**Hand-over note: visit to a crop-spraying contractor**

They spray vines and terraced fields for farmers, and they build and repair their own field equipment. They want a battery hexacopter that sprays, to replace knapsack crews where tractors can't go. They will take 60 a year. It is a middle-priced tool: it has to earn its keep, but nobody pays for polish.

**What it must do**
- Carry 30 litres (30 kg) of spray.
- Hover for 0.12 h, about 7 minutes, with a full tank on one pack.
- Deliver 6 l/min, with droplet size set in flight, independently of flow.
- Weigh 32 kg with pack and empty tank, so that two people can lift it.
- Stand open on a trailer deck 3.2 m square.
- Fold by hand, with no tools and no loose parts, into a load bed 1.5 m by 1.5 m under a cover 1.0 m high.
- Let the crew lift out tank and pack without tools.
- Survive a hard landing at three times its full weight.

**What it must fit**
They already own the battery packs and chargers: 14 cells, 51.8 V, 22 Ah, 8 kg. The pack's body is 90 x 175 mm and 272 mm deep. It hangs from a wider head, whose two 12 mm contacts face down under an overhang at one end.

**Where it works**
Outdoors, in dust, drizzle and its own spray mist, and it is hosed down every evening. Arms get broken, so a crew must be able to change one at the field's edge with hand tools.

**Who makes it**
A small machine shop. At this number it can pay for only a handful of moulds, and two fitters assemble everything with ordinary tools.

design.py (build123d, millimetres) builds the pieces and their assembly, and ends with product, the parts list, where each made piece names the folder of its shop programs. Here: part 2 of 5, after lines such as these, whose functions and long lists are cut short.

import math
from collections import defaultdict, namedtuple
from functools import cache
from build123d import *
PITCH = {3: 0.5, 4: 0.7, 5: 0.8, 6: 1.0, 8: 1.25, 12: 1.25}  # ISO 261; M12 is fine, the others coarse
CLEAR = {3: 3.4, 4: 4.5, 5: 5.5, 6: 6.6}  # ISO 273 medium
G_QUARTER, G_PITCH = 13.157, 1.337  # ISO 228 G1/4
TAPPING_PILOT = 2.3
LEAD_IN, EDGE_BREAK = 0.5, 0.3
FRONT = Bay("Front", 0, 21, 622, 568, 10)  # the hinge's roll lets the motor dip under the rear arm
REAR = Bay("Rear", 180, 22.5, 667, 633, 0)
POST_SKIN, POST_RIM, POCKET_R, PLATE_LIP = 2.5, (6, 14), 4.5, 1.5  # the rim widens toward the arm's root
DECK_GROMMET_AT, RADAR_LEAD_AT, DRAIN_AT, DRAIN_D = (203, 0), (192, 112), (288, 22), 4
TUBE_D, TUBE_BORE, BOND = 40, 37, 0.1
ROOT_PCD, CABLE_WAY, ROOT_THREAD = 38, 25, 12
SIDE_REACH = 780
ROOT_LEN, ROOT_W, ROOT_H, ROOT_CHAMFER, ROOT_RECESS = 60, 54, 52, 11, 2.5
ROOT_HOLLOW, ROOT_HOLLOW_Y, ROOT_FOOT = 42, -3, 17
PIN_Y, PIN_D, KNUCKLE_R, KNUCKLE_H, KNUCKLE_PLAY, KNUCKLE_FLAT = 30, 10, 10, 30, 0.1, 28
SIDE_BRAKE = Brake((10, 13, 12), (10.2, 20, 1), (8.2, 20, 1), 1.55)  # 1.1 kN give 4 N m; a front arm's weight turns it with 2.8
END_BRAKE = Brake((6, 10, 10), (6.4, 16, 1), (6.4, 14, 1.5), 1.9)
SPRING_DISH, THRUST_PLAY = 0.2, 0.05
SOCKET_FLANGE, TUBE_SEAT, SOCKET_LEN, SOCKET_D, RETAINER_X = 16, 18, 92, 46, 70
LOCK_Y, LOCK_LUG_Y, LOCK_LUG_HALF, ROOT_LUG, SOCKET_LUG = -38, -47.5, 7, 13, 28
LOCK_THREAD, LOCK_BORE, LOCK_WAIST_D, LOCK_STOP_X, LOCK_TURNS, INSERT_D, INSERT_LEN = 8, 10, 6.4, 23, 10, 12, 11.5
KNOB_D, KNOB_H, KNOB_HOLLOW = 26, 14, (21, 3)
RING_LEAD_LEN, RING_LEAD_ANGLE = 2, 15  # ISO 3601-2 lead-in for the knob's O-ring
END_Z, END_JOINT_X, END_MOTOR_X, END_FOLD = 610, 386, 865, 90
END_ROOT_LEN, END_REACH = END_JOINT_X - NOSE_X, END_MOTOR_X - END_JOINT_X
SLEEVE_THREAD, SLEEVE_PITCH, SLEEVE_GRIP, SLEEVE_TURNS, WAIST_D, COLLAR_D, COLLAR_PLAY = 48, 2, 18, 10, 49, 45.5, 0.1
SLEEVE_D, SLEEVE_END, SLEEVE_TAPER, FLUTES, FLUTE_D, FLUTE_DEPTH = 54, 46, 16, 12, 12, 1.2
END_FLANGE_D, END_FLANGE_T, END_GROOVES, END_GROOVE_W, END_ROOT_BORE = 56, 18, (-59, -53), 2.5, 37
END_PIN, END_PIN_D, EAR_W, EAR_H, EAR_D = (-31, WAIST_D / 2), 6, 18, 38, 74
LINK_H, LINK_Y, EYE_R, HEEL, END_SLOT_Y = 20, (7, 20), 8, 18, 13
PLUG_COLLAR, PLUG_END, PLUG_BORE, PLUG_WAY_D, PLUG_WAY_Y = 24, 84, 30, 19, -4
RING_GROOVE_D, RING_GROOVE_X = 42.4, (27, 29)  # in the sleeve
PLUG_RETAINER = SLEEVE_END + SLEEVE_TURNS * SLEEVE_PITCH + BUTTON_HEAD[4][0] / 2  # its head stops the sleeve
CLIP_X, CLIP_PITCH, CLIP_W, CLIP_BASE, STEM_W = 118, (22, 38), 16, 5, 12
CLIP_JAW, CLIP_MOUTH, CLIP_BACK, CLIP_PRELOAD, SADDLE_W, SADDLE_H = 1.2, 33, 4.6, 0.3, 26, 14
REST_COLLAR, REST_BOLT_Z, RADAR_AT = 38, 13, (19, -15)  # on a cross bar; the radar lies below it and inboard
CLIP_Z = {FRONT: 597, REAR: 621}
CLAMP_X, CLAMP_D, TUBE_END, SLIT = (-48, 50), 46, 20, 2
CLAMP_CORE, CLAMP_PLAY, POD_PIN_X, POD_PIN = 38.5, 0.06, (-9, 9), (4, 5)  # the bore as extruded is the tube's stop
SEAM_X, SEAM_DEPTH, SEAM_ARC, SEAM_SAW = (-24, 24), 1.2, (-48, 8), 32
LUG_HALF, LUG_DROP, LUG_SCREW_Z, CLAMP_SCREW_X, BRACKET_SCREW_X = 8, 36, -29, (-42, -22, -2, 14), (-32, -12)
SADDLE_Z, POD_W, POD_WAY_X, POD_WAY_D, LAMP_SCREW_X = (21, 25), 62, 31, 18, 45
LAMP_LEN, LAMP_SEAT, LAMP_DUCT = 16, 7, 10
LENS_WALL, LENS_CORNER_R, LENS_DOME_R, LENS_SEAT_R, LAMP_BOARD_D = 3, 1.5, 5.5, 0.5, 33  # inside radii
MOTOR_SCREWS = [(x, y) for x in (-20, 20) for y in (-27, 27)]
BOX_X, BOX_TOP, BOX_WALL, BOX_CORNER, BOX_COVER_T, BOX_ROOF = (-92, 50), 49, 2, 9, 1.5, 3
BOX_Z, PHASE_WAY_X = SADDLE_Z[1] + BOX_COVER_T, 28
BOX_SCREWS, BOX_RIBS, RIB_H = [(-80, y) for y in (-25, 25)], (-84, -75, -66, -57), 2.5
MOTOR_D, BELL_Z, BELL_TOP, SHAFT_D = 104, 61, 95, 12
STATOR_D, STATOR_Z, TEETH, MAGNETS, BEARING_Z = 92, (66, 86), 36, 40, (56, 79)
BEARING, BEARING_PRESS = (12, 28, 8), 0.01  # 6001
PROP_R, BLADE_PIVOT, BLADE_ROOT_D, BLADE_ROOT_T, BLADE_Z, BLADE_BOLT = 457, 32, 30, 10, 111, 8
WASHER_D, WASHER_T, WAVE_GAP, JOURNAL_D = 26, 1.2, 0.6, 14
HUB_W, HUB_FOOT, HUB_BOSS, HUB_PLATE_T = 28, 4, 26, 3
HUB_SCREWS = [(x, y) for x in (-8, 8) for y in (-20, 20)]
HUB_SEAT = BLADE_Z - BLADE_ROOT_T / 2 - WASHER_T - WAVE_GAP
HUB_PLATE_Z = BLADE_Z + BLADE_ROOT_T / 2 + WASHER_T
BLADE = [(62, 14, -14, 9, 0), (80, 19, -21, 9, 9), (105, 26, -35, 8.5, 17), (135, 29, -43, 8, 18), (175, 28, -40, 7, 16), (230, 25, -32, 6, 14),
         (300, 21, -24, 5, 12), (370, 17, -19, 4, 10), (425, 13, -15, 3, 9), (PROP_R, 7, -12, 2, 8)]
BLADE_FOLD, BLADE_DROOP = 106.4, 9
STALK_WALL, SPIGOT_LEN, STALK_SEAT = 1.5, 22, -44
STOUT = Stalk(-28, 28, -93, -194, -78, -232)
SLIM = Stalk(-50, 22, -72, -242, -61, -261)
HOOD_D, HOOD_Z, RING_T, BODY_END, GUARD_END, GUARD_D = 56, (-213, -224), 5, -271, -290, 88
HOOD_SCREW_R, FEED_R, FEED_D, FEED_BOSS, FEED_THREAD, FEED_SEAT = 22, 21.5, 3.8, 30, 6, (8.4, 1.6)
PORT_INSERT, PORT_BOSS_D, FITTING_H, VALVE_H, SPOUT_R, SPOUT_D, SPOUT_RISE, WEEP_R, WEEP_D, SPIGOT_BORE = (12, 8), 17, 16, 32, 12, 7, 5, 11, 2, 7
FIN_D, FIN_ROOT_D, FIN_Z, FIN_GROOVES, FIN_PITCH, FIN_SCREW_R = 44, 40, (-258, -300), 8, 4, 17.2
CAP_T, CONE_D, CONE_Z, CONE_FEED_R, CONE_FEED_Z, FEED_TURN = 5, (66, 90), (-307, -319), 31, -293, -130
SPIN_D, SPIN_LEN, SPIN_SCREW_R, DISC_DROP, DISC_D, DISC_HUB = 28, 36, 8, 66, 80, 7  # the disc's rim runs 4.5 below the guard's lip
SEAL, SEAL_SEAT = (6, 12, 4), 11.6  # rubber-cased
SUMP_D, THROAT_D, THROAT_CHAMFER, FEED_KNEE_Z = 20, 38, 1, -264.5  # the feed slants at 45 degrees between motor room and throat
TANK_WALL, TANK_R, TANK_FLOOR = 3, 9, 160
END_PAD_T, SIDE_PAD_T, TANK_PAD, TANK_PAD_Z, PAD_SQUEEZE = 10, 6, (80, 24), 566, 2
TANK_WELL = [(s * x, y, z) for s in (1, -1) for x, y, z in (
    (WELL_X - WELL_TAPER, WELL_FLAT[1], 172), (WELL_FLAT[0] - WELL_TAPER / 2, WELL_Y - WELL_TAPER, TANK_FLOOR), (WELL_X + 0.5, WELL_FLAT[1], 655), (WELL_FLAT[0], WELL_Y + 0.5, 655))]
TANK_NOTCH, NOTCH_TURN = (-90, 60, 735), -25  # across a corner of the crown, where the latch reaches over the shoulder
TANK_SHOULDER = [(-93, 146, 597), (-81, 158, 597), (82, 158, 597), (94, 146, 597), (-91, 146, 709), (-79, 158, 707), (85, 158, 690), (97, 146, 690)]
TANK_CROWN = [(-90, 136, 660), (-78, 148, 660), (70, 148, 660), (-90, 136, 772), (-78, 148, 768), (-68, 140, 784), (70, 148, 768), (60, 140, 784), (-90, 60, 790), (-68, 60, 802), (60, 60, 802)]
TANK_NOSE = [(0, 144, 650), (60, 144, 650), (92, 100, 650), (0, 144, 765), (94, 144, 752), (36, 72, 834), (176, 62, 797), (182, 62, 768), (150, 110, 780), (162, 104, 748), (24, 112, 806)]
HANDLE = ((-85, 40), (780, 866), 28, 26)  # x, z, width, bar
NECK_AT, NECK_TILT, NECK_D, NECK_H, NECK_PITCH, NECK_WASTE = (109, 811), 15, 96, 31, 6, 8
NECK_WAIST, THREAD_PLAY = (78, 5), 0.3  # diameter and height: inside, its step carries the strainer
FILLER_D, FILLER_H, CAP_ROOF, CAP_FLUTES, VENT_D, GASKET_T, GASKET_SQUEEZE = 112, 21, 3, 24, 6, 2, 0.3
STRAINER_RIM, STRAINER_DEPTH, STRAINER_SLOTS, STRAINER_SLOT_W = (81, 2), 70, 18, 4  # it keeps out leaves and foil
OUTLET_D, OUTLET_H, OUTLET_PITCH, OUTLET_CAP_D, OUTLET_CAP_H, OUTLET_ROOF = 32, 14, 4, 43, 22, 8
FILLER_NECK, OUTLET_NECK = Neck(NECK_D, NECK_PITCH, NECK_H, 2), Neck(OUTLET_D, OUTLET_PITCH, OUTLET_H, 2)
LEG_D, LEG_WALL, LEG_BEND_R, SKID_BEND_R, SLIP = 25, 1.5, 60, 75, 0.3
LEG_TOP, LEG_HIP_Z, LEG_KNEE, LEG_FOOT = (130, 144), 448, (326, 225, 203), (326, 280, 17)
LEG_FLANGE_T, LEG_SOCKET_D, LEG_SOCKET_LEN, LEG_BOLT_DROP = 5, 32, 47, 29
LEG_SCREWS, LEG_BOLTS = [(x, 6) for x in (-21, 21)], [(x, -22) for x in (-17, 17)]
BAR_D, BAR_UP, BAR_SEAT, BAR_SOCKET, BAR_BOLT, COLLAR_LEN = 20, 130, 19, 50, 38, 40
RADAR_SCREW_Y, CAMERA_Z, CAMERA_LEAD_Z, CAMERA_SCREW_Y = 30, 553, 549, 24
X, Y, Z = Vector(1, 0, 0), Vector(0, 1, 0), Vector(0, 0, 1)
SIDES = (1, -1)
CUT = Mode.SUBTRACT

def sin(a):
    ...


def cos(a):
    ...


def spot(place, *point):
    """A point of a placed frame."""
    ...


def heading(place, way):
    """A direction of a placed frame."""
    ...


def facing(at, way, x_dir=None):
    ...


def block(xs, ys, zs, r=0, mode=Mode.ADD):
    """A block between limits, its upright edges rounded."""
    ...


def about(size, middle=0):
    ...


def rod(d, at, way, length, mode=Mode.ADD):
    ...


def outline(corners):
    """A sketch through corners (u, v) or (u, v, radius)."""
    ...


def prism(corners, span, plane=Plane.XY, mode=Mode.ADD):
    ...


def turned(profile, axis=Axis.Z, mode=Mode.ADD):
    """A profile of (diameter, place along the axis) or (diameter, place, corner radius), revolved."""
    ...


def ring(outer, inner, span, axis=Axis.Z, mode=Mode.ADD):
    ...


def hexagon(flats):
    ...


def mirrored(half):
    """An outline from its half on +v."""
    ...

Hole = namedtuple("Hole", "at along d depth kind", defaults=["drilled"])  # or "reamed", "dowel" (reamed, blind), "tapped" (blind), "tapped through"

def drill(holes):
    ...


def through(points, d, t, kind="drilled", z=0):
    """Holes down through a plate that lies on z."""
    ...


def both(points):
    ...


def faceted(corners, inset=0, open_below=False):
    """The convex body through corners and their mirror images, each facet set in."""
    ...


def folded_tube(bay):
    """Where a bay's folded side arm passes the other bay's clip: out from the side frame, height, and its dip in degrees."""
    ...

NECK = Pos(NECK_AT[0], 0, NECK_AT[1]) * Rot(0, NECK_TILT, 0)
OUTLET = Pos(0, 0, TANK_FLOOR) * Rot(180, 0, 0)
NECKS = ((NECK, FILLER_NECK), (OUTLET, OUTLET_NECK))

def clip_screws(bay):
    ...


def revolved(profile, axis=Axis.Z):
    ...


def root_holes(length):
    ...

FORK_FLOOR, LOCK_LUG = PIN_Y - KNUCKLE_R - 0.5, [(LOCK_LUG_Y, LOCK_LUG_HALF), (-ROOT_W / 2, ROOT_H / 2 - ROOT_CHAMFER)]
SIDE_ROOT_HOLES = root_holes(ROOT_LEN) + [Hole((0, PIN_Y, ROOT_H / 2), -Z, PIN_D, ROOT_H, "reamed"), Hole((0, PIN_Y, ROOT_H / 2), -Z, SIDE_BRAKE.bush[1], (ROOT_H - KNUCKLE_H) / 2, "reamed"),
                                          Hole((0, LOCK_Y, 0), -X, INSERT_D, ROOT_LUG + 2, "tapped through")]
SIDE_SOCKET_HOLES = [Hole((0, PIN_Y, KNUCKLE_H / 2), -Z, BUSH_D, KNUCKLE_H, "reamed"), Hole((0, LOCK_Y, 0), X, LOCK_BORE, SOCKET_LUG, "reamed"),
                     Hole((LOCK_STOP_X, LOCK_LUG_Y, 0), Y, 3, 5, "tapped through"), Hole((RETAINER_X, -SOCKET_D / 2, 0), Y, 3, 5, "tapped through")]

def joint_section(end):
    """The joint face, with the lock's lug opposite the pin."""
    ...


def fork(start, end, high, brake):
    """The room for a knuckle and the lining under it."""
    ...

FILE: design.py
def knuckle(way, high):
    """The half round about the hinge pin; a flat leads it into the joint face, where a cutter has no room."""
    r = KNUCKLE_R
    start = (way * r * sin(KNUCKLE_FLAT), PIN_Y - r * cos(KNUCKLE_FLAT))
    with BuildSketch(mode=Mode.PRIVATE) as eye:
        with BuildLine():
            Polyline((0, PIN_Y + r), (0, PIN_Y - r), (way * r * sin(KNUCKLE_FLAT) / (1 + cos(KNUCKLE_FLAT)), PIN_Y - r), start)
            ThreePointArc(start, (way * r, PIN_Y), (0, PIN_Y + r))
        make_face()
    extrude(eye.sketch, high / 2, both=True)


def make_side_root():
    w, h = ROOT_W / 2, ROOT_H / 2
    with BuildPart() as root:
        prism(joint_section(w), (-ROOT_LEN, 0), Plane.YZ)
        prism([(-ROOT_LEN, -w), (-ROOT_LUG, -w, 10.5), (-ROOT_LUG, LOCK_LUG_Y), (-ROOT_LEN, LOCK_LUG_Y)], about(ROOT_H), mode=CUT)
        prism([(-38, w - 1), (0, w - 1), (0, PIN_Y + KNUCKLE_R), (-10, PIN_Y + KNUCKLE_R, 10), (-30, w, 20), (-38, w)], about(ROOT_H))
        knuckle(1, ROOT_H)
        prism(fork(-SOCKET_FLANGE - 1, KNUCKLE_R + 1, KNUCKLE_H, SIDE_BRAKE), (-PIN_Y - KNUCKLE_R - 1, -FORK_FLOOR), Plane.XZ, CUT)
        for s in SIDES:
            block((18 - ROOT_LEN, -12), (-10, w - 5), about(2 * ROOT_RECESS, s * h), POCKET_R, CUT)
        rod(CABLE_WAY, (0, 0, 0), -X, ROOT_LEN, CUT)
        rod(ROOT_HOLLOW, (0, ROOT_HOLLOW_Y, 0), -X, ROOT_LEN - ROOT_FOOT, CUT)
        drill(SIDE_ROOT_HOLES)
    return root.part


def lock_mouth(x):
    """The radius of the cone that leads the knob's O-ring into its bore."""
    return LOCK_BORE / 2 + (x - SOCKET_LUG + RING_LEAD_LEN) * sin(RING_LEAD_ANGLE) / cos(RING_LEAD_ANGLE)


def make_side_socket():
    with BuildPart() as socket:
        prism(joint_section(FORK_FLOOR), (0, SOCKET_FLANGE), Plane.YZ)
        block((0, SOCKET_FLANGE), (0, PIN_Y), about(KNUCKLE_H))
        prism(mirrored(LOCK_LUG + [(-10, 20)]), (SOCKET_FLANGE, SOCKET_LUG), Plane.YZ)
        rod(TUBE_D + BOND, (TUBE_SEAT, 0, 0), X, SOCKET_LUG, CUT)
        knuckle(-1, KNUCKLE_H)
        prism([(0, PIN_Y), (SOCKET_FLANGE, PIN_Y), (SOCKET_FLANGE, PIN_Y + KNUCKLE_R, 8), (0, PIN_Y + KNUCKLE_R)], about(KNUCKLE_H))
        turned([(0, SOCKET_FLANGE), (SOCKET_D, SOCKET_FLANGE), (SOCKET_D, SOCKET_LEN), (TUBE_D + BOND + 2 * LEAD_IN, SOCKET_LEN), (TUBE_D + BOND, SOCKET_LEN - LEAD_IN),
                (TUBE_D + BOND, TUBE_SEAT), (0, TUBE_SEAT)], Axis.X)
        rod(TUBE_BORE - 2, (0, 0, 0), X, TUBE_SEAT, CUT)
        drill(SIDE_SOCKET_HOLES)
        with Locations(facing((SOCKET_LUG, LOCK_Y, 0), -X)):
            Cone(lock_mouth(SOCKET_LUG), LOCK_BORE / 2, RING_LEAD_LEN, align=(Align.CENTER, Align.CENTER, Align.MIN), mode=CUT)
    return socket.part


PIN_SHANK, PIN_THREAD, PIN_BEARING, PIN_LEN, RELIEF_W = PIN_D - 0.04, 8, 51.5, 65, 2
HINGE_PIN = [(0, 4), (13, 4), (14, 3.5), (14, 0), (PIN_SHANK, 0), (PIN_SHANK, LEAD_IN - PIN_BEARING), (PIN_SHANK - 2 * LEAD_IN, -PIN_BEARING), (PIN_THREAD, -PIN_BEARING),
             (PIN_THREAD, 0.8 - PIN_LEN), (PIN_THREAD - 1.6, -PIN_LEN), (0, -PIN_LEN)]
PIN_RELIEF, PIN_FLATS = (6.2, (-PIN_BEARING - RELIEF_W, -PIN_BEARING)), 12
LOCK_SHANK, LOCK_TRAVEL = LOCK_BORE - 0.1, LOCK_TURNS * PITCH[LOCK_THREAD]
LOCK_END, LOCK_COLLAR = 0.5 - SOCKET_LUG - LOCK_TRAVEL, (1 - SOCKET_LUG, LOCK_STOP_X - 1.5 - LOCK_TRAVEL - SOCKET_LUG)
LOCK_SCREW = [(KNOB_HOLLOW[0], KNOB_H), (KNOB_D - 2, KNOB_H), (KNOB_D, KNOB_H - 1), (KNOB_D, 1), (15, 0), (LOCK_SHANK, 0), (LOCK_SHANK, LOCK_COLLAR[0] + LEAD_IN), (LOCK_SHANK - 2 * LEAD_IN, LOCK_COLLAR[0]),
              (LOCK_THREAD, LOCK_COLLAR[0]), (LOCK_THREAD, LOCK_END + 0.8), (LOCK_THREAD - 1.6, LOCK_END), (0, LOCK_END), (0, KNOB_HOLLOW[1]), KNOB_HOLLOW]
LOCK_GROOVES = {"thread relief": (LOCK_WAIST_D, (LOCK_COLLAR[0] - RELIEF_W, LOCK_COLLAR[0])), "O-ring groove": (7.5, about(2, sum(LOCK_COLLAR) / 2)), "waist": (LOCK_WAIST_D, (LOCK_COLLAR[1], LOCK_STOP_X + 2.5 - SOCKET_LUG))}


def make_hinge_pin():
    with BuildPart() as pin:
        turned(HINGE_PIN)
        ring(PIN_D, *PIN_RELIEF, mode=CUT)
        for s in SIDES:
            block(about(16), about(4, s * (PIN_FLATS / 2 + 2)), (1, HINGE_PIN[0][1]), mode=CUT)
    return pin.part


def thrust_bush(brake):
    """It slides in one ear and presses the knuckle's lining on the other."""
    bore, outside, length = brake.bush
    return washer(bore + THRUST_PLAY, outside - THRUST_PLAY, length)


def disc_spring(brake):
    bore, outside, t = brake.spring
    return revolved([(bore, SPRING_DISH), (outside, 0), (outside, t), (bore, t + SPRING_DISH)])


def make_lock_screw():
    """It lies along the arm and draws the joint faces together, 1.3 kN by hand. A stop screw in its waist keeps it captive; an O-ring brakes it all the way."""
    with BuildPart() as screw:
        turned(LOCK_SCREW)
        for root, span in LOCK_GROOVES.values():
            ring(LOCK_BORE, root, span, mode=CUT)
    return screw.part


def arm_tube(start, reach, retainer, screw, turns, level):
    """The retainer's hole clocks it in its socket, and the level holes at its end clock the pod."""
    with BuildPart() as tube:
        ring(TUBE_D, TUBE_BORE, (start, reach + TUBE_END), Axis.X)
        drill([Hole((retainer, 0, 0), Y.rotate(Axis.X, turn), CLEAR[screw], TUBE_D) for turn in turns])
        drill([Hole(X * (reach + x) - level * TUBE_D, level, POD_PIN[0] + 0.2, 2 * TUBE_D) for x in POD_PIN_X])
    return tube.part


def make_side_tube():
    """It has a retainer hole for the rear arms, and one for each front arm with its rolled hinge."""
    return arm_tube(TUBE_SEAT, SIDE_REACH, RETAINER_X, 3, (180, FRONT.roll, -FRONT.roll), Y)


def make_end_tube():
    return arm_tube(PLUG_COLLAR, END_REACH, PLUG_RETAINER, 4, (180,), Z)


def clip_saddle(out, z):
    """For a tube along x at y = out; a channel in it takes the clip."""
    face, floor = out - TUBE_D / 2 - 0.05, out - TUBE_D / 2 - CLIP_BACK
    block(about(SADDLE_W), (floor - 4, face), about(SADDLE_H, z))
    block(about(CLIP_W + 3), (floor, face), about(SADDLE_H, z), mode=CUT)
    rod(TAPPING_PILOT, (0, floor, z), -Y, 9.5, CUT)


def arm_rest(bay, other):
    """A stem on which the other bay's arm lies when folded. y = 0 is the side frame's face."""
    out, z, _ = folded_tube(other)
    base = CLIP_Z[bay]
    floor, (low, high) = out - TUBE_D / 2 - CLIP_BACK, about(SADDLE_H, z)
    with BuildPart() as rest:
        prism([(x + math.copysign(5, x), h + math.copysign(5, h - base), 4) for x, h in (clip_screws(bay)[k] for k in (0, 1, 3, 2))], (-CLIP_BASE, 0), Plane.XZ)
        corners = [(CLIP_BASE, base - 22), (CLIP_BASE, base + 14), *((y, h) for y in (floor - 12, floor) for h in (low, high))]
        ConvexPolyhedron([(x, y, h) for x in about(STEM_W) for y, h in corners])
        clip_saddle(out, z)
        drill([Hole((x, 0, h), Y, CLEAR[3], CLIP_BASE) for x, h in clip_screws(bay)])
    return rest.part


def make_front_arm_rest():
    return arm_rest(FRONT, REAR)


def make_rear_arm_rest():
    return arm_rest(REAR, FRONT)


END_CLIP_OUT = END_JOINT_X + sum(END_PIN) - LEG_FOOT[0]


def make_end_arm_rest():
    """A collar on a cross bar, x down and y outward: it holds the folded end arm's clip, and at the rear the height radar."""
    drop, inboard = RADAR_AT
    with BuildPart() as rest:
        rod(BAR_D + 6, (0, 0, -REST_COLLAR / 2), Z, REST_COLLAR)
        block(about(STEM_W), (0, END_CLIP_OUT - TUBE_D / 2 - CLIP_BACK), about(SADDLE_H))
        clip_saddle(END_CLIP_OUT, 0)
        prism([(0, 0), (0, -BAR_D / 2), (drop - 8, inboard - 4), (drop, inboard - 4), (drop, 0)], about(SADDLE_H))
        block((drop - 8, drop), about(8, inboard), about(2 * RADAR_SCREW_Y + 8))
        bolt_boss((0, 0, REST_BOLT_Z), Y, TEE_GRIP)
        rod(BAR_D + SLIP, (0, 0, -REST_COLLAR), Z, 2 * REST_COLLAR, CUT)
        bolt_hole((0, 0, REST_BOLT_Z), Y, TEE_GRIP)
        drill([Hole((drop, inboard, s * RADAR_SCREW_Y), -X, TAPPING_PILOT, 8) for s in SIDES])
    return rest.part


def make_arm_clip():
    """A tool clip about the folded tube's axis, open toward +y, with a recess for its screw. It holds about 70 N."""
    r, lip = TUBE_D / 2 - CLIP_PRELOAD, CLIP_MOUTH / 2 + CLIP_JAW / 2
    with BuildPart() as clip:
        with BuildSketch(Plane.YZ):
            for wall, mode in ((CLIP_JAW, Mode.ADD), (0, CUT)):
                Circle(r + wall, mode=mode)
                RectangleRounded(TUBE_D / 2 + CLIP_BACK - CLIP_JAW + wall, 8 + 2 * wall, 0.8 + wall, align=(Align.MAX, Align.CENTER), mode=mode)
            tip = math.sqrt((r + CLIP_JAW / 2) ** 2 - lip ** 2)
            Polygon((0, 0), (2 * tip, -2 * lip), (TUBE_D, 0), (2 * tip, 2 * lip), align=None, mode=CUT)
            for s in SIDES:
                SlotCenterPoint((tip + 2.5, s * (lip + 2.5)), (tip - 0.2, s * (lip + 0.1)), CLIP_JAW)
        extrude(amount=CLIP_W / 2, both=True)
        rod(CLEAR[3], (0, 0, 0), -Y, TUBE_D, CUT)
    return clip.part


# ---------------------------------------------------------------- fore and aft hinges
END_ROOT_HOLES = root_holes(END_ROOT_LEN) + [Hole((*END_PIN, EAR_H / 2), -Z, d, depth, "reamed") for d, depth in ((END_PIN_D + 0.1, EAR_H), (END_BRAKE.bush[1], (EAR_H - LINK_H) / 2))]
END_PLUG_HOLES = [Hole((*END_PIN, LINK_H / 2), -Z, END_PIN_D + 0.1, LINK_H, "reamed"), Hole((PLUG_RETAINER, -TUBE_BORE / 2, 0), Y, 4, 5.5, "tapped through"),
                  Hole((0, PLUG_WAY_Y, 0), X, PLUG_WAY_D, PLUG_COLLAR)]
END_SLOT_X, EAR_X = END_PIN[0] - EYE_R - 5.5, about(EAR_W, END_PIN[0])
RIB_ROOT_D, SLEEVE_RELIEF = WAIST_D - 5, (SLEEVE_THREAD - 2.8, (EAR_X[1], -SLEEVE_GRIP))
END_ROOT = [(CABLE_WAY, -END_ROOT_LEN), (END_FLANGE_D, -END_ROOT_LEN), (END_FLANGE_D, END_FLANGE_T - END_ROOT_LEN), (WAIST_D, END_FLANGE_T - END_ROOT_LEN),
            (WAIST_D, EAR_X[1]), (SLEEVE_THREAD, EAR_X[1]), (SLEEVE_THREAD, -1.3), (SLEEVE_THREAD - 2.6, 0), (CABLE_WAY, 0)]
END_GROOVE_SPANS = [about(END_GROOVE_W, x) for x in END_GROOVES]
SLEEVE = [(SLEEVE_THREAD + 1, -SLEEVE_GRIP), (SLEEVE_D - 1, -SLEEVE_GRIP), (SLEEVE_D, 0.5 - SLEEVE_GRIP), (SLEEVE_D, SLEEVE_END - SLEEVE_TAPER), (CLAMP_D, SLEEVE_END),
          (TUBE_D + 0.6, SLEEVE_END), (TUBE_D + 0.6, PLUG_COLLAR), (COLLAR_D, PLUG_COLLAR), (COLLAR_D, 6), (SLEEVE_THREAD + 0.6, 6), (SLEEVE_THREAD + 0.6, 1),
          (SLEEVE_THREAD, 1), (SLEEVE_THREAD, 0.5 - SLEEVE_GRIP)]


def make_end_root():
    near, far = EAR_X
    with BuildPart() as root:
        with BuildSketch(Plane.YZ.offset(near)) as ears:
            Circle(WAIST_D / 2 + 0.5)
            Rectangle(EAR_D, EAR_H, align=(Align.MIN, Align.CENTER))
            fillet(ears.vertices().filter_by(lambda v: 0 < v.X < WAIST_D / 2), POCKET_R)
        extrude(amount=EAR_W)
        turned([(0, near), (EAR_D, near), (EAR_D, far - 3), (EAR_D - 6, far), (0, far)], Axis.X, Mode.INTERSECT)
        turned(END_ROOT, Axis.X)
        rod(CABLE_WAY, (0, 0, 0), -X, END_ROOT_LEN, CUT)
        rod(END_ROOT_BORE, (0, 0, 0), -X, END_ROOT_LEN - END_FLANGE_T, CUT)
        for span in END_GROOVE_SPANS:
            ring(WAIST_D + 1, RIB_ROOT_D, span, Axis.X, CUT)
        ring(WAIST_D, *SLEEVE_RELIEF, Axis.X, CUT)
        prism(fork(END_SLOT_X, 1, LINK_H, END_BRAKE), (-EAR_D, -END_SLOT_Y), Plane.XZ, CUT)
        drill(END_ROOT_HOLES)
    return root.part


def make_end_plug():
    """Bonded into the tube; its link reaches back under the sleeve to the hinge bolt, and its heel stops the fold."""
    x, y = END_PIN
    spigot, collar = TUBE_BORE - BOND, COLLAR_D - COLLAR_PLAY
    with BuildPart() as plug:
        turned([(0, 0), (collar, 0), (collar, PLUG_COLLAR), (spigot, PLUG_COLLAR), (spigot, PLUG_END - LEAD_IN), (spigot - 2 * LEAD_IN, PLUG_END),
                (PLUG_BORE, PLUG_END), (PLUG_BORE, PLUG_COLLAR), (0, PLUG_COLLAR)], Axis.X)
        prism([(0, LINK_Y[0]), (0, LINK_Y[1]), (x + EYE_R, LINK_Y[1]), (x + EYE_R, y + HEEL, 5), (x, y + HEEL), (x, y + EYE_R, POCKET_R), (x - EYE_R, y + EYE_R, 3), (x - EYE_R, LINK_Y[0], 7)], about(LINK_H))
        drill(END_PLUG_HOLES)
    return plug.part


FLUTE_R = SLEEVE_D / 2 + FLUTE_D / 2 - FLUTE_DEPTH


def make_lock_sleeve():
    """A union nut: it runs on the root's thread, bears behind the plug's collar and draws the joint faces together."""
    with BuildPart() as sleeve:
        turned(SLEEVE, Axis.X)
        ring(RING_GROOVE_D, TUBE_D, RING_GROOVE_X, Axis.X, CUT)
        with BuildSketch(Plane.YZ.offset(-SLEEVE_GRIP)):
            with PolarLocations(FLUTE_R, FLUTES, 180 / FLUTES):
                Circle(FLUTE_D / 2)
        extrude(amount=SLEEVE_GRIP + SLEEVE_END, mode=CUT)
    return sleeve.part


# ---------------------------------------------------------------- motor pods
POD_CLAMP_HOLES = ([Hole((x, -LUG_HALF, LUG_SCREW_Z), Y, CLEAR[4], LUG_HALF - SLIT / 2) for x in CLAMP_SCREW_X]
                   + [Hole((x, LUG_HALF, LUG_SCREW_Z), -Y, 4, LUG_HALF - SLIT / 2, "tapped through") for x in CLAMP_SCREW_X]
                   + [Hole((x, -LUG_HALF, LUG_SCREW_Z), Y, CLEAR[4], 2 * LUG_HALF) for x in BRACKET_SCREW_X]
                   + through(MOTOR_SCREWS, CLEAR[4], SADDLE_Z[1] - SADDLE_Z[0], z=SADDLE_Z[0])
                   + [Hole((POD_WAY_X, 0, SADDLE_Z[1]), -Z, POD_WAY_D, 10)]
                   + [Hole((LAMP_SCREW_X, s * CLAMP_D / 2, 0), Y * -s, 3, 4, "tapped through") for s in SIDES]
                   + [Hole((x, s * CLAMP_D / 2, 0), Y * -s, POD_PIN[0], 4, "tapped through") for x in POD_PIN_X for s in SIDES])
CLAMP_BORE, SEAM_R = TUBE_D + CLAMP_PLAY, (CLAMP_D + SEAM_SAW) / 2 - SEAM_DEPTH


def pod_clamp_section():
    """As extruded, before it is bored and slit."""
    with BuildSketch(mode=Mode.PRIVATE) as section:
        Circle(CLAMP_D / 2)
        with Locations((0, sum(SADDLE_Z) / 2)):
            RectangleRounded(POD_W, SADDLE_Z[1] - SADDLE_Z[0], 1)
        Rectangle(34, SADDLE_Z[1] - 1, align=(Align.CENTER, Align.MIN))
        RectangleRounded(2 * LUG_HALF, LUG_DROP, 2, align=(Align.CENTER, Align.MAX))
        Circle(CLAMP_CORE / 2, mode=CUT)
    return section.sketch


def make_pod_clamp():
    with BuildPart() as clamp:
        extrude(Plane.YZ.offset(CLAMP_X[0]) * pod_clamp_section(), CLAMP_X[1] - CLAMP_X[0])
        turned([(0, CLAMP_X[0]), (CLAMP_BORE + 2 * LEAD_IN, CLAMP_X[0]), (CLAMP_BORE, CLAMP_X[0] + LEAD_IN), (CLAMP_BORE, TUBE_END), (0, TUBE_END)], Axis.X, CUT)
        turned([(0, CLAMP_X[1] - LEAD_IN), (CLAMP_CORE, CLAMP_X[1] - LEAD_IN), (CLAMP_CORE + 2 * LEAD_IN, CLAMP_X[1]), (0, CLAMP_X[1])], Axis.X, CUT)  # clears the lens's root
        block(CLAMP_X, about(SLIT), (-LUG_DROP, 0), mode=CUT)
        with BuildSketch(*[Plane.YZ.offset(x) for x in SEAM_X]):
            for start in (SEAM_ARC[0], 180 - SEAM_ARC[1]):
                with BuildLine(mode=Mode.PRIVATE) as path:
                    CenterArc((0, 0), SEAM_R, start, SEAM_ARC[1] - SEAM_ARC[0])
                SlotArc(path.edges()[0], SEAM_SAW)
        extrude(amount=SLIT / 2, both=True, mode=CUT)
        drill(POD_CLAMP_HOLES)
    return clamp.part


BOX_OUTLINE = mirrored([(BOX_X[0], POD_W / 2 - BOX_CORNER), (BOX_X[0] + BOX_CORNER, POD_W / 2), (BOX_X[1] - BOX_CORNER / 2, POD_W / 2), (BOX_X[1], POD_W / 2 - BOX_CORNER / 2)])
ESC_HOUSING_HOLES = [Hole((x, y, BOX_Z), Z, CLEAR[4], BOX_TOP - BOX_Z) for x, y in MOTOR_SCREWS] + [Hole((x, y, BOX_Z), Z, 3, 8, "tapped") for x, y in BOX_SCREWS]
ESC_HOUSING_HOLES += [Hole((PHASE_WAY_X, 0, BOX_TOP - BOX_ROOF), Z, POD_WAY_D, BOX_ROOF)]


def make_esc_housing():
    """Open below; the motor stands on its roof, and the controller is potted against it."""
    with BuildPart() as housing:
        prism(BOX_OUTLINE, (BOX_Z, BOX_TOP))
        for x in BOX_RIBS:
            block(about(2.5, x), about(POD_W - 14), (BOX_TOP, BOX_TOP + RIB_H), 1)
        with BuildSketch(Plane.XY.offset(BOX_Z)) as room:
            with Locations((sum(BOX_X) / 2, 0)):
                RectangleRounded(BOX_X[1] - BOX_X[0] - 2 * BOX_WALL, POD_W - 2 * BOX_WALL, 7)
            with Locations([(x, math.copysign(POD_W / 2, y)) for x, y in MOTOR_SCREWS]):
                RectangleRounded(9, 19, 2.9, mode=CUT)
            with Locations([(BOX_X[0], math.copysign(POD_W / 2, y)) for _, y in BOX_SCREWS]):
                RectangleRounded(32, 20, 2.9, mode=CUT)
            walls = room.vertices().filter_by(lambda v: abs(abs(v.Y) - POD_W / 2 + BOX_WALL) < 0.01 and v.X < 30 or abs(v.X - BOX_X[0] - BOX_WALL) < 0.01)
            fillet(walls, POCKET_R)
        extrude(amount=BOX_TOP - BOX_ROOF - BOX_Z, mode=CUT)
        drill(ESC_HOUSING_HOLES)
    return housing.part


def make_esc_cover():
    with BuildPart() as cover:
        prism(BOX_OUTLINE, (0, BOX_COVER_T))
        drill(through(MOTOR_SCREWS, CLEAR[4], BOX_COVER_T) + through(BOX_SCREWS, CLEAR[3], BOX_COVER_T) + through([(POD_WAY_X, 0)], POD_WAY_D, BOX_COVER_T))
    return cover.part


def make_esc():
    """Heat spreader, two rows of transistors, board and capacitors; z = 0 is the housing's roof."""
    with BuildPart() as esc:
        block((-84, 6), about(40), (-2, 0), 2)
        with Locations((-39, 0, -3)):
            with GridLocations(13, 20, 6, 2):
                Box(10, 12, 2)
        block((-84, 6), about(40), (-5.6, -4), 2)
        for y in (-13, 0, 13):
            rod(12.5, (-82, y, -11.5), X, 26)
        block((-12, 2), about(39), (-14, -5.6), 1)
    return esc.part


def teeth(mode):
    with Locations((0, 0, sum(STATOR_Z) / 2)):
        with PolarLocations(STATOR_D / 2 - 7.5, TEETH):
            Box(15, 3.4, STATOR_Z[1] - STATOR_Z[0], mode=mode)


def make_motor_stator():
    low, high = BEARING_Z
    seat, wide, web = BEARING[1] - BEARING_PRESS, BEARING[2], about(4, sum(STATOR_Z) / 2)
    with BuildPart() as stator:
        turned([(seat, BOX_TOP), (78, BOX_TOP), (78, BOX_TOP + 6), (MOTOR_D - 4, BELL_Z - 4), (MOTOR_D - 4, BELL_Z - 2), (56, BELL_Z - 2), (56, BOX_TOP + 3), (34, BOX_TOP + 3), (34, web[0]), (58, web[0]),
                (58, STATOR_Z[0]), (66, STATOR_Z[0]), (66, STATOR_Z[1]), (58, STATOR_Z[1]), (58, web[1]), (34, web[1]), (34, high + wide), (seat, high + wide), (seat, high), (seat - 3, high),
                (seat - 3, low + wide), (seat, low + wide)])
        teeth(Mode.ADD)
        with Locations((0, 0, BELL_Z - 4)):
            with PolarLocations(44, 12):
                Box(6, 15, 6, mode=CUT)
        drill([Hole((x, y, BOX_TOP), Z, 4, 8) for x, y in MOTOR_SCREWS] + [Hole((PHASE_WAY_X, 0, BOX_TOP), Z, POD_WAY_D, BELL_Z - BOX_TOP)])
    return stator.part


def make_motor_winding():
    with BuildPart() as winding:
        turned([(68, STATOR_Z[0] - 1), (72, STATOR_Z[0] - 3), (85, STATOR_Z[0] - 3), (89, STATOR_Z[0] - 1), (89, STATOR_Z[1] + 1), (85, STATOR_Z[1] + 3), (72, STATOR_Z[1] + 3), (68, STATOR_Z[1] + 1)])
        teeth(CUT)
    return winding.part


def make_motor_rotor():
    low, high = BEARING_Z[0], BEARING_Z[1] + BEARING[2]
    with BuildPart() as bell:
        turned([(0, low), (SHAFT_D + BEARING_PRESS, low), (SHAFT_D + BEARING_PRESS, high), (16, high), (16, high + 1), (54, high + 1), (58, BELL_TOP - 4), (MOTOR_D - 8, BELL_TOP - 5), (MOTOR_D - 5, BELL_TOP - 7), (MOTOR_D - 5, BELL_Z), (MOTOR_D, BELL_Z),
                (MOTOR_D, BELL_TOP - 5), (MOTOR_D - 5, BELL_TOP - 2.5), (60, BELL_TOP), (SHAFT_D, BELL_TOP), (SHAFT_D, BELL_TOP + 3), (0, BELL_TOP + 3)])
        with Locations((0, 0, sum(STATOR_Z) / 2)):
            with PolarLocations(STATOR_D / 2 + 2.3, MAGNETS):
                Box(3.6, 6, STATOR_Z[1] - STATOR_Z[0])
        with BuildSketch(Plane.XY.offset(BELL_TOP - 6)):
            with PolarLocations(40, 8, 22.5):
                SlotOverall(22, 10, rotation=90)
        extrude(amount=6, mode=CUT)
        drill([Hole((x, y, BELL_TOP), -Z, 4, 7) for x, y in HUB_SCREWS] + [Hole((0, 0, low), Z, 5, 12)])
    return bell.part

def make_shaft_screw():
    with BuildPart() as screw:
        turned([(0, -10), (5, -10), (5, 0), (16, 0), (16, 1.2), (9, 1.5), (5, 3.5), (0, 3.5)])
        prism(hexagon(3), (1.2, 3.5), mode=CUT)
    return screw.part


LENS_HOLES = [Hole((LAMP_SCREW_X - CLAMP_X[1], s * TUBE_D / 2, 0), Y * -s, CLEAR[3], 4) for s in SIDES]


def lens_form():
    """A dome on the clamp's end, with a duct below it for the atomizer's lead. x = 0 is the clamp's end."""
    with BuildPart(mode=Mode.PRIVATE) as form:
        extrude(Plane.YZ * outline([(-LAMP_DUCT, -10), (-LAMP_DUCT, -LUG_DROP), (LAMP_DUCT, -LUG_DROP), (LAMP_DUCT, -10)]), LAMP_DUCT, dir=X, taper=3)
        fillet(form.edges().filter_by(Axis.Z).group_by(Axis.X)[-1], LENS_CORNER_R + LENS_WALL)
        turned([(0, -8), (CLAMP_CORE - SLIP - 0.3, -8), (CLAMP_CORE - SLIP, 0, LENS_SEAT_R), (TUBE_D + 2, 0), (TUBE_D + 1, LAMP_LEN, 10), (0, LAMP_LEN)], Axis.X)
        fillet(form.edges(Select.NEW).filter_by(lambda edge: edge.center().X > 1), LENS_CORNER_R)
    return form.part


def moulded_lens():
    form, roof, half = lens_form(), LAMP_LEN - LENS_WALL, LAMP_DUCT - LENS_WALL
    with BuildPart(mode=Mode.PRIVATE) as lens:
        add(form)
        turned([(0, -8), (34.6, -8), (LAMP_BOARD_D + 2 * LENS_SEAT_R, LAMP_SEAT, LENS_SEAT_R), (31.6, LAMP_SEAT), (31.2, roof, LENS_DOME_R), (0, roof)], Axis.X, CUT)
        prism(mirrored([(-8, half + 0.3), (LAMP_SEAT, half, LENS_CORNER_R)]), (-LUG_DROP, -10), mode=CUT)
    return lens.part


def make_lamp_lens():
    blank = moulded_lens()
    with BuildPart() as lens:
        add(blank)
        drill(LENS_HOLES)
    return lens.part


def make_lamp_module():
    with BuildPart() as lamp:
        rod(LAMP_BOARD_D, (-1.6, 0, 0), X, 1.6)
        with Locations(Plane.YZ.offset(1)):
            with PolarLocations(8, 6):
                Box(4, 4, 2)
        block((-2, 1), about(8), (-17, -10), mode=CUT)
    return lamp.part


PROPELLER_HUB_HOLES = (through(HUB_SCREWS, CLEAR[4], HUB_FOOT, z=BELL_TOP) + through([(s * BLADE_PIVOT, 0) for s in SIDES], BLADE_BOLT, HUB_PLATE_Z - BELL_TOP, "tapped through", BELL_TOP)
                       + through([(0, 0)], SHAFT_D + 0.1, HUB_PLATE_Z - BELL_TOP, "reamed", BELL_TOP))


def make_propeller_hub():
    """Each blade swings on a plain journal, and its bolt clamps the plate solidly on that journal's end."""
    with BuildPart() as hub:
        with BuildSketch(Plane.XY.offset(BELL_TOP)):
            SlotCenterToCenter(2 * BLADE_PIVOT, HUB_W)
        extrude(amount=HUB_SEAT - BELL_TOP)
        foot = HUB_SCREWS[-1][1] + 6
        half = [(-HUB_BOSS, HUB_W / 2 - 1), (-HUB_BOSS, HUB_W / 2), (-HUB_W / 2, HUB_W / 2, POCKET_R), (-HUB_W / 2, foot, 6), (HUB_W / 2, foot, 6), (HUB_W / 2, HUB_W / 2, POCKET_R), (HUB_BOSS, HUB_W / 2), (HUB_BOSS, HUB_W / 2 - 1)]
        prism(mirrored(half), (BELL_TOP, BELL_TOP + HUB_FOOT))
        block(about(HUB_BOSS), about(HUB_W), (HUB_SEAT, HUB_PLATE_Z), 3)
        for s in SIDES:
            rod(JOURNAL_D - 0.1, (s * BLADE_PIVOT, 0, HUB_SEAT), Z, HUB_PLATE_Z - HUB_SEAT)
        drill(PROPELLER_HUB_HOLES)
    return hub.part


HUB_PLATE_HOLES = through([(s * BLADE_PIVOT, 0) for s in SIDES], BLADE_BOLT + 0.1, HUB_PLATE_T)


def make_hub_plate():
    with BuildPart() as plate:
        with BuildSketch():
            SlotCenterToCenter(2 * BLADE_PIVOT, HUB_W)
            SlotOverall(30, 10, mode=CUT)
        extrude(amount=HUB_PLATE_T)
        drill(HUB_PLATE_HOLES)
    return plate.part


def aerofoil(r, lead, trail, thick, pitch, hand):
    """A cambered section at radius r, drawn about the blade's bolt."""
    def point(f, up):
        y = lead + (trail - lead) * f
        z = up * thick * (1.3 * math.sqrt(f) * (1 - f) + 0.06 * f) + 0.12 * (lead - trail) * f * (1 - f) * min(pitch / 9, 1)
        return Vector(r - BLADE_PIVOT, hand * (y * cos(pitch) - z * sin(pitch)), y * sin(pitch) + z * cos(pitch) - droop)
    droop = BLADE_DROOP * ((r - BLADE[0][0]) / (PROP_R - BLADE[0][0])) ** 2
    stations = (1, 0.75, 0.5, 0.28, 0.12, 0.03)
    skin = [point(f, 1) for f in stations] + [point(0, 0)] + [point(f, -1) for f in stations[::-1]]
    return Face(Wire([Edge.make_spline(skin, parameters=list(range(len(skin)))), Edge.make_line(skin[-1], skin[0])]))


def blade(hand):
    with BuildPart() as wing:
        loft([aerofoil(*row, hand) for row in BLADE])
        rod(BLADE_ROOT_D, (0, 0, -BLADE_ROOT_T / 2), Z, BLADE_ROOT_T)
        shank = BLADE[0][0] - BLADE_PIVOT
        prism(mirrored([(0, BLADE_ROOT_T / 2), (shank - 2, BLADE_ROOT_T / 2), (shank + 3, 2)]), about(BLADE_ROOT_D), Plane.XZ)
        rod(JOURNAL_D, (0, 0, -BLADE_ROOT_T / 2), Z, BLADE_ROOT_T, CUT)
    return wing.part


def make_ccw_blade():
    return blade(1)


def make_cw_blade():
    return blade(-1)


# ---------------------------------------------------------------- atomizers, drawn about the stalk's axis
BRACKET_EAR = 4


def stalk_bracket(stalk):
    socket, half = stalk.d + 8, LUG_HALF + BRACKET_EAR
    ears = [x - stalk.x for x in BRACKET_SCREW_X]
    with BuildPart() as bracket:
        block((min(ears[0] - 6, -8), ears[1] + 6), about(2 * half), (STALK_SEAT, -LUG_DROP), 2)
        for x in ears:
            prism([(x - 5.5, -LUG_DROP), (x + 5.5, -LUG_DROP), (x + 5.5, LUG_SCREW_Z + 5.5, 4), (x - 5.5, LUG_SCREW_Z + 5.5, 4)], about(2 * half), Plane.XZ)
            rod(CLEAR[4], (x, -half, LUG_SCREW_Z), Y, 2 * half, CUT)
        block((ears[0] - 6, ears[1] + 6), about(2 * LUG_HALF + 0.2), (-LUG_DROP, 0), mode=CUT)
        rod(socket, (0, 0, stalk.socket_end), Z, -LUG_DROP - stalk.socket_end)
        prism([(-13, STALK_SEAT), (-8, stalk.socket_end, 5), (8, stalk.socket_end, 5), (13, STALK_SEAT)], about(socket + 2), Plane.XZ)
        if stalk == STOUT:
            block((12, 66), about(40), (-62, -LUG_DROP), 6)
            block((22, 63.5), about(35), (-59.5, STALK_SEAT), 4, CUT)
            block((30, 63.5), about(35), (STALK_SEAT, -LUG_DROP), 4, CUT)
            rod(DRAIN_D, (56, 0, -62), Z, 3, CUT)
            prism([(0, STALK_SEAT + 4), (-34, STALK_SEAT + 4, 2), (-34, STALK_SEAT - 4), (-26, STALK_SEAT - 14, 8), (-22, stalk.socket_end, 6), (0, stalk.socket_end)], about(10), Plane.XZ)
        else:
            rod(socket + 7, (0, 0, stalk.socket_end), Z, 5)
        rod(stalk.d + SLIP, (0, 0, stalk.socket_end), Z, STALK_SEAT - stalk.socket_end, CUT)
        rod(stalk.d - 2 * STALK_WALL, (0, 0, STALK_SEAT), Z, 6, CUT)
        block((0, 70), about(5), (STALK_SEAT, STALK_SEAT + 5), mode=CUT)
        rod(CLEAR[4], (0, -socket, stalk.bolt_z), Y, 2 * socket, CUT)
    return bracket.part


def make_rear_stalk_bracket():
    return stalk_bracket(STOUT)


def make_front_stalk_bracket():
    return stalk_bracket(SLIM)


def stalk_holes(stalk):
    """The bolt's hole, and a drain just above the atomizer's spigot."""
    return [Hole((0, -stalk.d / 2, stalk.bolt_z), Y, CLEAR[4], stalk.d), Hole((-stalk.d / 2, 0, stalk.end + SPIGOT_LEN + 1), X, 3, 2 * STALK_WALL)]


def stalk_tube(stalk):
    with BuildPart() as tube:
        ring(stalk.d, stalk.d - 2 * STALK_WALL, (stalk.end, STALK_SEAT))
        drill(stalk_holes(stalk))
    return tube.part


def make_rear_stalk():
    return stalk_tube(STOUT)


def make_front_stalk():
    return stalk_tube(SLIM)


def stalk_spigot(stalk):
    d, top = stalk.d - 2 * STALK_WALL - SLIP, stalk.end + SPIGOT_LEN
    return [(SPIGOT_BORE, top), (d - 2, top), (d, top - 1), (d, stalk.end)]


FEED_PORT = {STOUT: (-FEED_R, 0, HOOD_Z[1] + FEED_BOSS), SLIM: (-CONE_FEED_R, 0, CONE_FEED_Z)}


def feed_port(stalk):
    """The seat of the brass insert that takes the fitting."""
    rod(PORT_INSERT[0] + BOND, FEED_PORT[stalk], -Z, PORT_INSERT[1], CUT)


def spout_end(stalk):
    """Where the liquid is laid on the disc, between hub and vanes."""
    return -SPOUT_R, 0, stalk.motor_z - DISC_DROP + SPOUT_RISE


def make_atomizer_hood():
    shoulder, foot = HOOD_Z
    with BuildPart() as hood:
        turned(stalk_spigot(STOUT) + [(STOUT.d + 3, STOUT.end), (HOOD_D - 6, shoulder + 6), (HOOD_D, shoulder), (HOOD_D, foot), (32, foot), (32, shoulder + 2), (SPIGOT_BORE, STOUT.end - 3)])
        rod(PORT_BOSS_D, (-FEED_R, 0, foot), Z, FEED_BOSS)
        feed_port(STOUT)
        rod(FEED_D, (-FEED_R, 0, foot), Z, FEED_BOSS, CUT)
        rod(FEED_SEAT[0], (-FEED_R, 0, foot), Z, FEED_SEAT[1], CUT)
        for s in SIDES:
            rod(CLEAR[3], (0, s * HOOD_SCREW_R, foot), Z, 30, CUT)
            rod(6.5, (0, s * HOOD_SCREW_R, foot + 4), Z, 30, CUT)
    return hood.part


RING_Z = HOOD_Z[1] - RING_T
MOTOR_RING = [(22, HOOD_Z[1]), (HOOD_D, HOOD_Z[1]), (HOOD_D, RING_Z), (SPIN_D + 2, RING_Z), (SPIN_D + 2, STOUT.motor_z + LEAD_IN), (SPIN_D + 1, STOUT.motor_z), (6, STOUT.motor_z), (6, STOUT.motor_z + 3), (22, STOUT.motor_z + 3)]
SPIN_SCREWS = both([(0, SPIN_SCREW_R)])
MOTOR_RING_HOLES = through(both([(0, HOOD_SCREW_R)]), CLEAR[3], RING_T, z=RING_Z) + through([(-FEED_R, 0)], FEED_D, RING_T, z=RING_Z) + [Hole((x, y, STOUT.motor_z), Z, CLEAR[3], 3) for x, y in SPIN_SCREWS]


def make_motor_ring():
    with BuildPart() as mount:
        turned(MOTOR_RING)
        drill(MOTOR_RING_HOLES)
    return mount.part


def feed_channel(points):
    for a, b in zip(points, points[1:]):
        rod(FEED_D, a, Vector(b) - Vector(a), (Vector(b) - Vector(a)).length, CUT)
    with Locations(points[1:-1]):
        Sphere(FEED_D / 2 + 0.1, mode=CUT)


def make_atomizer_body():
    """The motor's room ends in a cone, which leaves a wall to the feed channel."""
    room, floor = SPIN_D + 2 + SLIP, STOUT.motor_z - SPIN_LEN - 3
    with BuildPart() as body:
        turned([(room, RING_Z), (HOOD_D, RING_Z), (HOOD_D, RING_Z - 13), (HOOD_D - 3, RING_Z - 14), (HOOD_D - 4, BODY_END + 5), (HOOD_D - 10, BODY_END),
                (THROAT_D + 2 * THROAT_CHAMFER, BODY_END), (THROAT_D, BODY_END - THROAT_CHAMFER), (THROAT_D, BODY_END - 6),
                (GUARD_D - 16, GUARD_END + 10), (GUARD_D, GUARD_END + 2), (GUARD_D, GUARD_END), (GUARD_D - 4, GUARD_END), (GUARD_D - 18, GUARD_END + 7.5), (SEAL[0] + 2, GUARD_END + 9),
                (SEAL[0] + 2, floor - SEAL[2]), (SEAL_SEAT, floor - SEAL[2]), (SEAL_SEAT, floor), (SUMP_D, floor), (room, floor + (room - SUMP_D) / 2)])
        rod(SPOUT_D, spout_end(STOUT), Z, 14)
        feed_channel([(-FEED_R, 0, RING_Z), (-FEED_R, 0, FEED_KNEE_Z), (-SPOUT_R, 0, FEED_KNEE_Z - FEED_R + SPOUT_R), spout_end(STOUT)])
        rod(WEEP_D, (SUMP_D / 2, 0, floor + WEEP_D), -Z, 15, CUT)  # drains the motor's room
        rod(FEED_SEAT[0], (-FEED_R, 0, RING_Z), -Z, FEED_SEAT[1], CUT)
        drill(through(both([(0, HOOD_SCREW_R)]), TAPPING_PILOT, 11, z=RING_Z - 11))
    return body.part


FIN_SCREWS = both([(0, FIN_SCREW_R)])
FINNED_HOUSING = [(6, FIN_Z[0]), (FIN_D - 1, FIN_Z[0]), (FIN_D, FIN_Z[0] - 0.5), (FIN_D, FIN_Z[1] + 0.5), (FIN_D - 1, FIN_Z[1]), (SPIN_D + 1, FIN_Z[1]), (SPIN_D + 1, SLIM.motor_z), (6, SLIM.motor_z)]
FIN_GROOVE_Z = [sum(FIN_Z) / 2 + FIN_PITCH * (k - (FIN_GROOVES - 1) / 2) for k in range(FIN_GROOVES)]
FINNED_HOUSING_HOLES = [Hole((x, y, z), way, 3, 7, "tapped") for x, y in FIN_SCREWS for z, way in zip(FIN_Z, (-Z, Z))] + through(SPIN_SCREWS, CLEAR[3], 3, z=SLIM.motor_z)


def make_finned_housing():
    with BuildPart() as housing:
        turned(FINNED_HOUSING)
        for z in FIN_GROOVE_Z:
            ring(FIN_D + 1, FIN_ROOT_D, about(FIN_PITCH / 2, z), mode=CUT)
        drill(FINNED_HOUSING_HOLES)
    return housing.part


def make_atomizer_cap():
    foot = FIN_Z[0]
    with BuildPart() as cap:
        turned(stalk_spigot(SLIM) + [(SLIM.d + 2, SLIM.end), (SLIM.d + 5, foot + CAP_T + 4), (FIN_D - 2, foot + CAP_T - 2), (FIN_D - 2, foot), (23, foot), (23, foot + CAP_T - 2), (SPIGOT_BORE, SLIM.end - 3)])
        for x, y in FIN_SCREWS:
            rod(CLEAR[3], (x, y, foot), Z, 10, CUT)
            rod(6.5, (x, y, foot + CAP_T - 2), Z, 10, CUT)
    return cap.part


def make_disc_guard():
    top, (shoulder, rim) = FIN_Z[1], CONE_Z
    with BuildPart() as guard:
        turned([(SEAL_SEAT, top), (FIN_D - 2, top), (FIN_D - 2, shoulder + 2), (CONE_D[0], shoulder), (CONE_D[1], rim + 1), (CONE_D[1], rim), (CONE_D[1] - 4, rim), (CONE_D[0] + 2, shoulder - 5),
                (SEAL[0] + 2, shoulder - 5), (SEAL[0] + 2, top - SEAL[2]), (SEAL_SEAT, top - SEAL[2])])
        block((-CONE_FEED_R - 9, -12), about(PORT_BOSS_D + 1), (shoulder - 4, top), 7)
        rod(PORT_BOSS_D, (-CONE_FEED_R, 0, top), Z, CONE_FEED_Z - top)
        rod(SPOUT_D, spout_end(SLIM), Z, 12)
        feed_channel([FEED_PORT[SLIM], (-CONE_FEED_R, 0, shoulder), (-SPOUT_R, 0, shoulder - 1), spout_end(SLIM)])
        feed_port(SLIM)
        rod(WEEP_D, (WEEP_R, 0, top), -Z, 15, CUT)  # drains the motor's room
        for x, y in FIN_SCREWS:
            rod(CLEAR[3], (x, y, top), -Z, 3, CUT)
            rod(6.2, (x, y, top - 3), -Z, 12, CUT)
    return guard.part


def make_spray_disc():
    """Vanes lead the liquid out to a toothed rim."""
    with BuildPart() as disc:
        turned([(4.2, 0), (DISC_D - 30, 0), (DISC_D, 2), (DISC_D, 3.5), (DISC_D - 30, 2), (12, 2), (10, DISC_HUB), (4.2, DISC_HUB)])
        with Locations((0, 0, 3.2)):
            with PolarLocations(26, 12):
                Box(16, 1.2, 2.8)
            with PolarLocations(DISC_D / 2, 36, 5):
                Box(3, 3, 6, rotation=(0, 0, 45), mode=CUT)
        block((1.6, 3), about(3), (DISC_HUB - 4, DISC_HUB))  # the flat that the shaft drives
    return disc.part


def make_lead_seal():
    """It shuts the spigot's bore round the motor's lead, and stands above the stalk's drain."""
    return revolved([(3, 4), (8, 4), (12, 0), (SPIGOT_BORE + 1, 0), (SPIGOT_BORE + 1, -7), (SPIGOT_BORE - 1, -8), (3, -8)])


def make_atomizer_motor():
    with BuildPart() as motor:
        turned([(0, 0), (SPIN_D, 0), (SPIN_D, 2 - SPIN_LEN), (SPIN_D - 4, -SPIN_LEN), (SEAL[0] + 0.1, -SPIN_LEN), (SEAL[0] + 0.1, -6), (0, -6)])
        drill([Hole((x, y, 0), -Z, 3, 6) for x, y in SPIN_SCREWS])
    return motor.part


def make_atomizer_shaft():
    shoulder = DISC_HUB - DISC_DROP
    with BuildPart() as shaft:
        turned([(0, -6), (SEAL[0], -6), (SEAL[0], shoulder), (4, shoulder), (4, -DISC_DROP - 6.5), (0, -DISC_DROP - 6.5)])
        block((1.5, 3), about(4), (-DISC_DROP - 7, shoulder), mode=CUT)
    return shaft.part


# ---------------------------------------------------------------- tank
@cache
def tank_form():
    """The tank as its mould shapes it, both necks shut, without their threads."""
    lumps = [faceted(corners, TANK_R) for corners in (TANK_WELL, TANK_SHOULDER, TANK_CROWN, TANK_NOSE)]
    lumps[-1] = lumps[-1].split(Plane(NECK).offset(-TANK_R), Keep.BOTTOM)
    lumps[2:3] = [lumps[2].split(Plane(TANK_NOTCH, z_dir=way).offset(TANK_R), Keep.TOP) for way in (X.rotate(Axis.Z, NOTCH_TURN), Z)]
    lumps = [lump.offset_3d(None, TANK_R, kind=Kind.ARC) for lump in lumps]
    (x0, x1), (z0, z1), wide, bar = HANDLE
    with BuildPart(mode=Mode.PRIVATE) as form:
        with BuildLine(Plane.XZ) as path:
            FilletPolyline((x0 + bar / 2, z0), (x0 + bar / 2, z1 - bar / 2), (x1 - bar / 2, z1 - bar / 2), (x1 - bar / 2, z0), radius=bar / 2 + 5)
        with BuildSketch(Plane.XY.offset(z0)):
            with Locations((x0 + bar / 2, 0)):
                RectangleRounded(bar, wide, TANK_R)
        sweep(path=path.line)
        add(lumps)
        (waist, step), core, top = NECK_WAIST, (NECK_D - NECK_PITCH) / 2, NECK_H + NECK_WASTE
        revolve(NECK * (Plane.XZ * outline([(0, -12), (waist / 2, -12), (waist / 2, step), (core, step, TANK_WALL + 2), (core, top), (0, top)])), Axis(NECK))
        rod(OUTLET_D - OUTLET_PITCH, spot(OUTLET, 0, 0, -12), -Z, 12 + OUTLET_H + NECK_WASTE)
    return form.part


def thread_turns(neck, turns, play=0):
    """Turns of a neck's thread, counted down from its mouth at z = 0; with play, the groove in its cap, which bears on the lower flank."""
    p, core, crest = neck.pitch, (neck.d - neck.pitch) / 2 - 0.3, neck.d / 2 + play
    section = Plane.XZ * outline([(core, -0.3 * p - play / 2), (crest, -0.1 * p - play / 6), (crest, 0.1 * p + play), (core, 0.3 * p + play)])
    turn = Solid.sweep(section.face(), Edge.make_helix(p, p, core), is_frenet=True)
    return [Pos(0, 0, -p * (k + 1.6)) * turn for k in turns]


def neck_threads():
    return [place * Pos(0, 0, neck.high) * turn for place, neck in NECKS for turn in thread_turns(neck, range(neck.turns))]


def cap_thread(neck):
    """z = 0 is the face that bears on the gasket."""
    rod(neck.d - neck.pitch + 2 * THREAD_PLAY, (0, 0, 0), -Z, neck.high + 1, CUT)
    rod(neck.d + 1, (0, 0, 0), -Z, GASKET_T + 1, CUT)
    for turn in thread_turns(neck, range(neck.turns + 2), THREAD_PLAY):
        add(Pos(0, 0, GASKET_SQUEEZE - GASKET_T + neck.pitch / 4) * Rot(0, 0, 90) * turn, mode=CUT)


def make_tank():
    outside = tank_form().solid()
    with BuildPart() as tank:
        add(outside)
        add(outside.offset_3d(None, -TANK_WALL, kind=Kind.ARC), mode=CUT)
        for place, neck in NECKS:
            rod(neck.d + 2, spot(place, 0, 0, neck.high), heading(place, Z), 2 * NECK_WASTE, CUT)
        for turn in neck_threads():
            add(turn)
    return tank.part


def make_filler_cap():
    """A threaded skirt inside a fluted grip; z = 0 is the face that bears on the gasket."""
    mouth = CAP_ROOF - FILLER_H
    with BuildPart() as cap:
        turned([(VENT_D, CAP_ROOF), (FILLER_D - 4, CAP_ROOF), (FILLER_D, CAP_ROOF - 2), (FILLER_D, mouth), (FILLER_D - 5, mouth), (FILLER_D - 5, 0), (NECK_D + 6, 0), (NECK_D + 6, mouth), (VENT_D, mouth)])
        cap_thread(FILLER_NECK)
        with Locations((0, 0, mouth + 3)):
            with PolarLocations(FILLER_D / 2 + 4, CAP_FLUTES):
                Cylinder(5, FILLER_H, align=(Align.CENTER, Align.CENTER, Align.MIN), mode=CUT)
    return cap.part


def make_outlet_cap():
    mouth = OUTLET_ROOF - OUTLET_CAP_H
    with BuildPart() as cap:
        turned([(G_QUARTER, OUTLET_ROOF), (OUTLET_CAP_D - 3, OUTLET_ROOF), (OUTLET_CAP_D, OUTLET_ROOF - 1.5), (OUTLET_CAP_D, mouth), (G_QUARTER, mouth)])
        cap_thread(OUTLET_NECK)
        with Locations((0, 0, mouth + 2)):
            with PolarLocations(OUTLET_CAP_D / 2 + 1.2, CAP_FLUTES):
                Cylinder(2, OUTLET_CAP_H, align=(Align.CENTER, Align.CENTER, Align.MIN), mode=CUT)
    return cap.part


def washer(bore, outside, t):
    with BuildPart() as piece:
        ring(outside, bore, (0, t))
    return piece.part


def make_filler_gasket():
    return washer(NECK_D - 16, NECK_D, GASKET_T)


def make_outlet_gasket():
    return washer(OUTLET_D - 12, OUTLET_D, GASKET_T)


def tank_pad(t):
    with BuildPart() as pad:
        block(about(TANK_PAD[0]), about(TANK_PAD[1]), (0, t), 4)
    return pad.part


def make_tank_end_pad():
    return tank_pad(END_PAD_T)


def make_tank_side_pad():
    return tank_pad(SIDE_PAD_T)


def make_filler_strainer():
    (rim, t), deep = STRAINER_RIM, STRAINER_DEPTH
    with BuildPart() as basket:
        turned([(67, 0), (rim, 0), (rim, 1 - t), (rim - 2, -t), (70, -t), (62, -deep), (0, -deep), (0, 1.5 - deep), (59.5, 1.5 - deep)])
        with Locations((0, 0, -deep / 2)):
            with PolarLocations(33, STRAINER_SLOTS):
                Box(14, STRAINER_SLOT_W, deep - 16, mode=CUT)
    return basket.part


def make_vent_valve():
    return revolved([(2, -2), (VENT_D - 0.5, -2), (VENT_D + 1.4, 0), (VENT_D + 0.4, 0), (VENT_D + 0.4, CAP_ROOF), (14, CAP_ROOF), (12, CAP_ROOF + 2), (2, CAP_ROOF + 2)])


# ---------------------------------------------------------------- landing gear
LEG_SOCKET_HOLES = [Hole((x, y, -LEG_FLANGE_T), Z, CLEAR[5], LEG_FLANGE_T) for x, y in LEG_SCREWS + LEG_BOLTS] + [Hole((0, LEG_SOCKET_D / 2, -LEG_BOLT_DROP), -Y, CLEAR[4], LEG_SOCKET_D)]
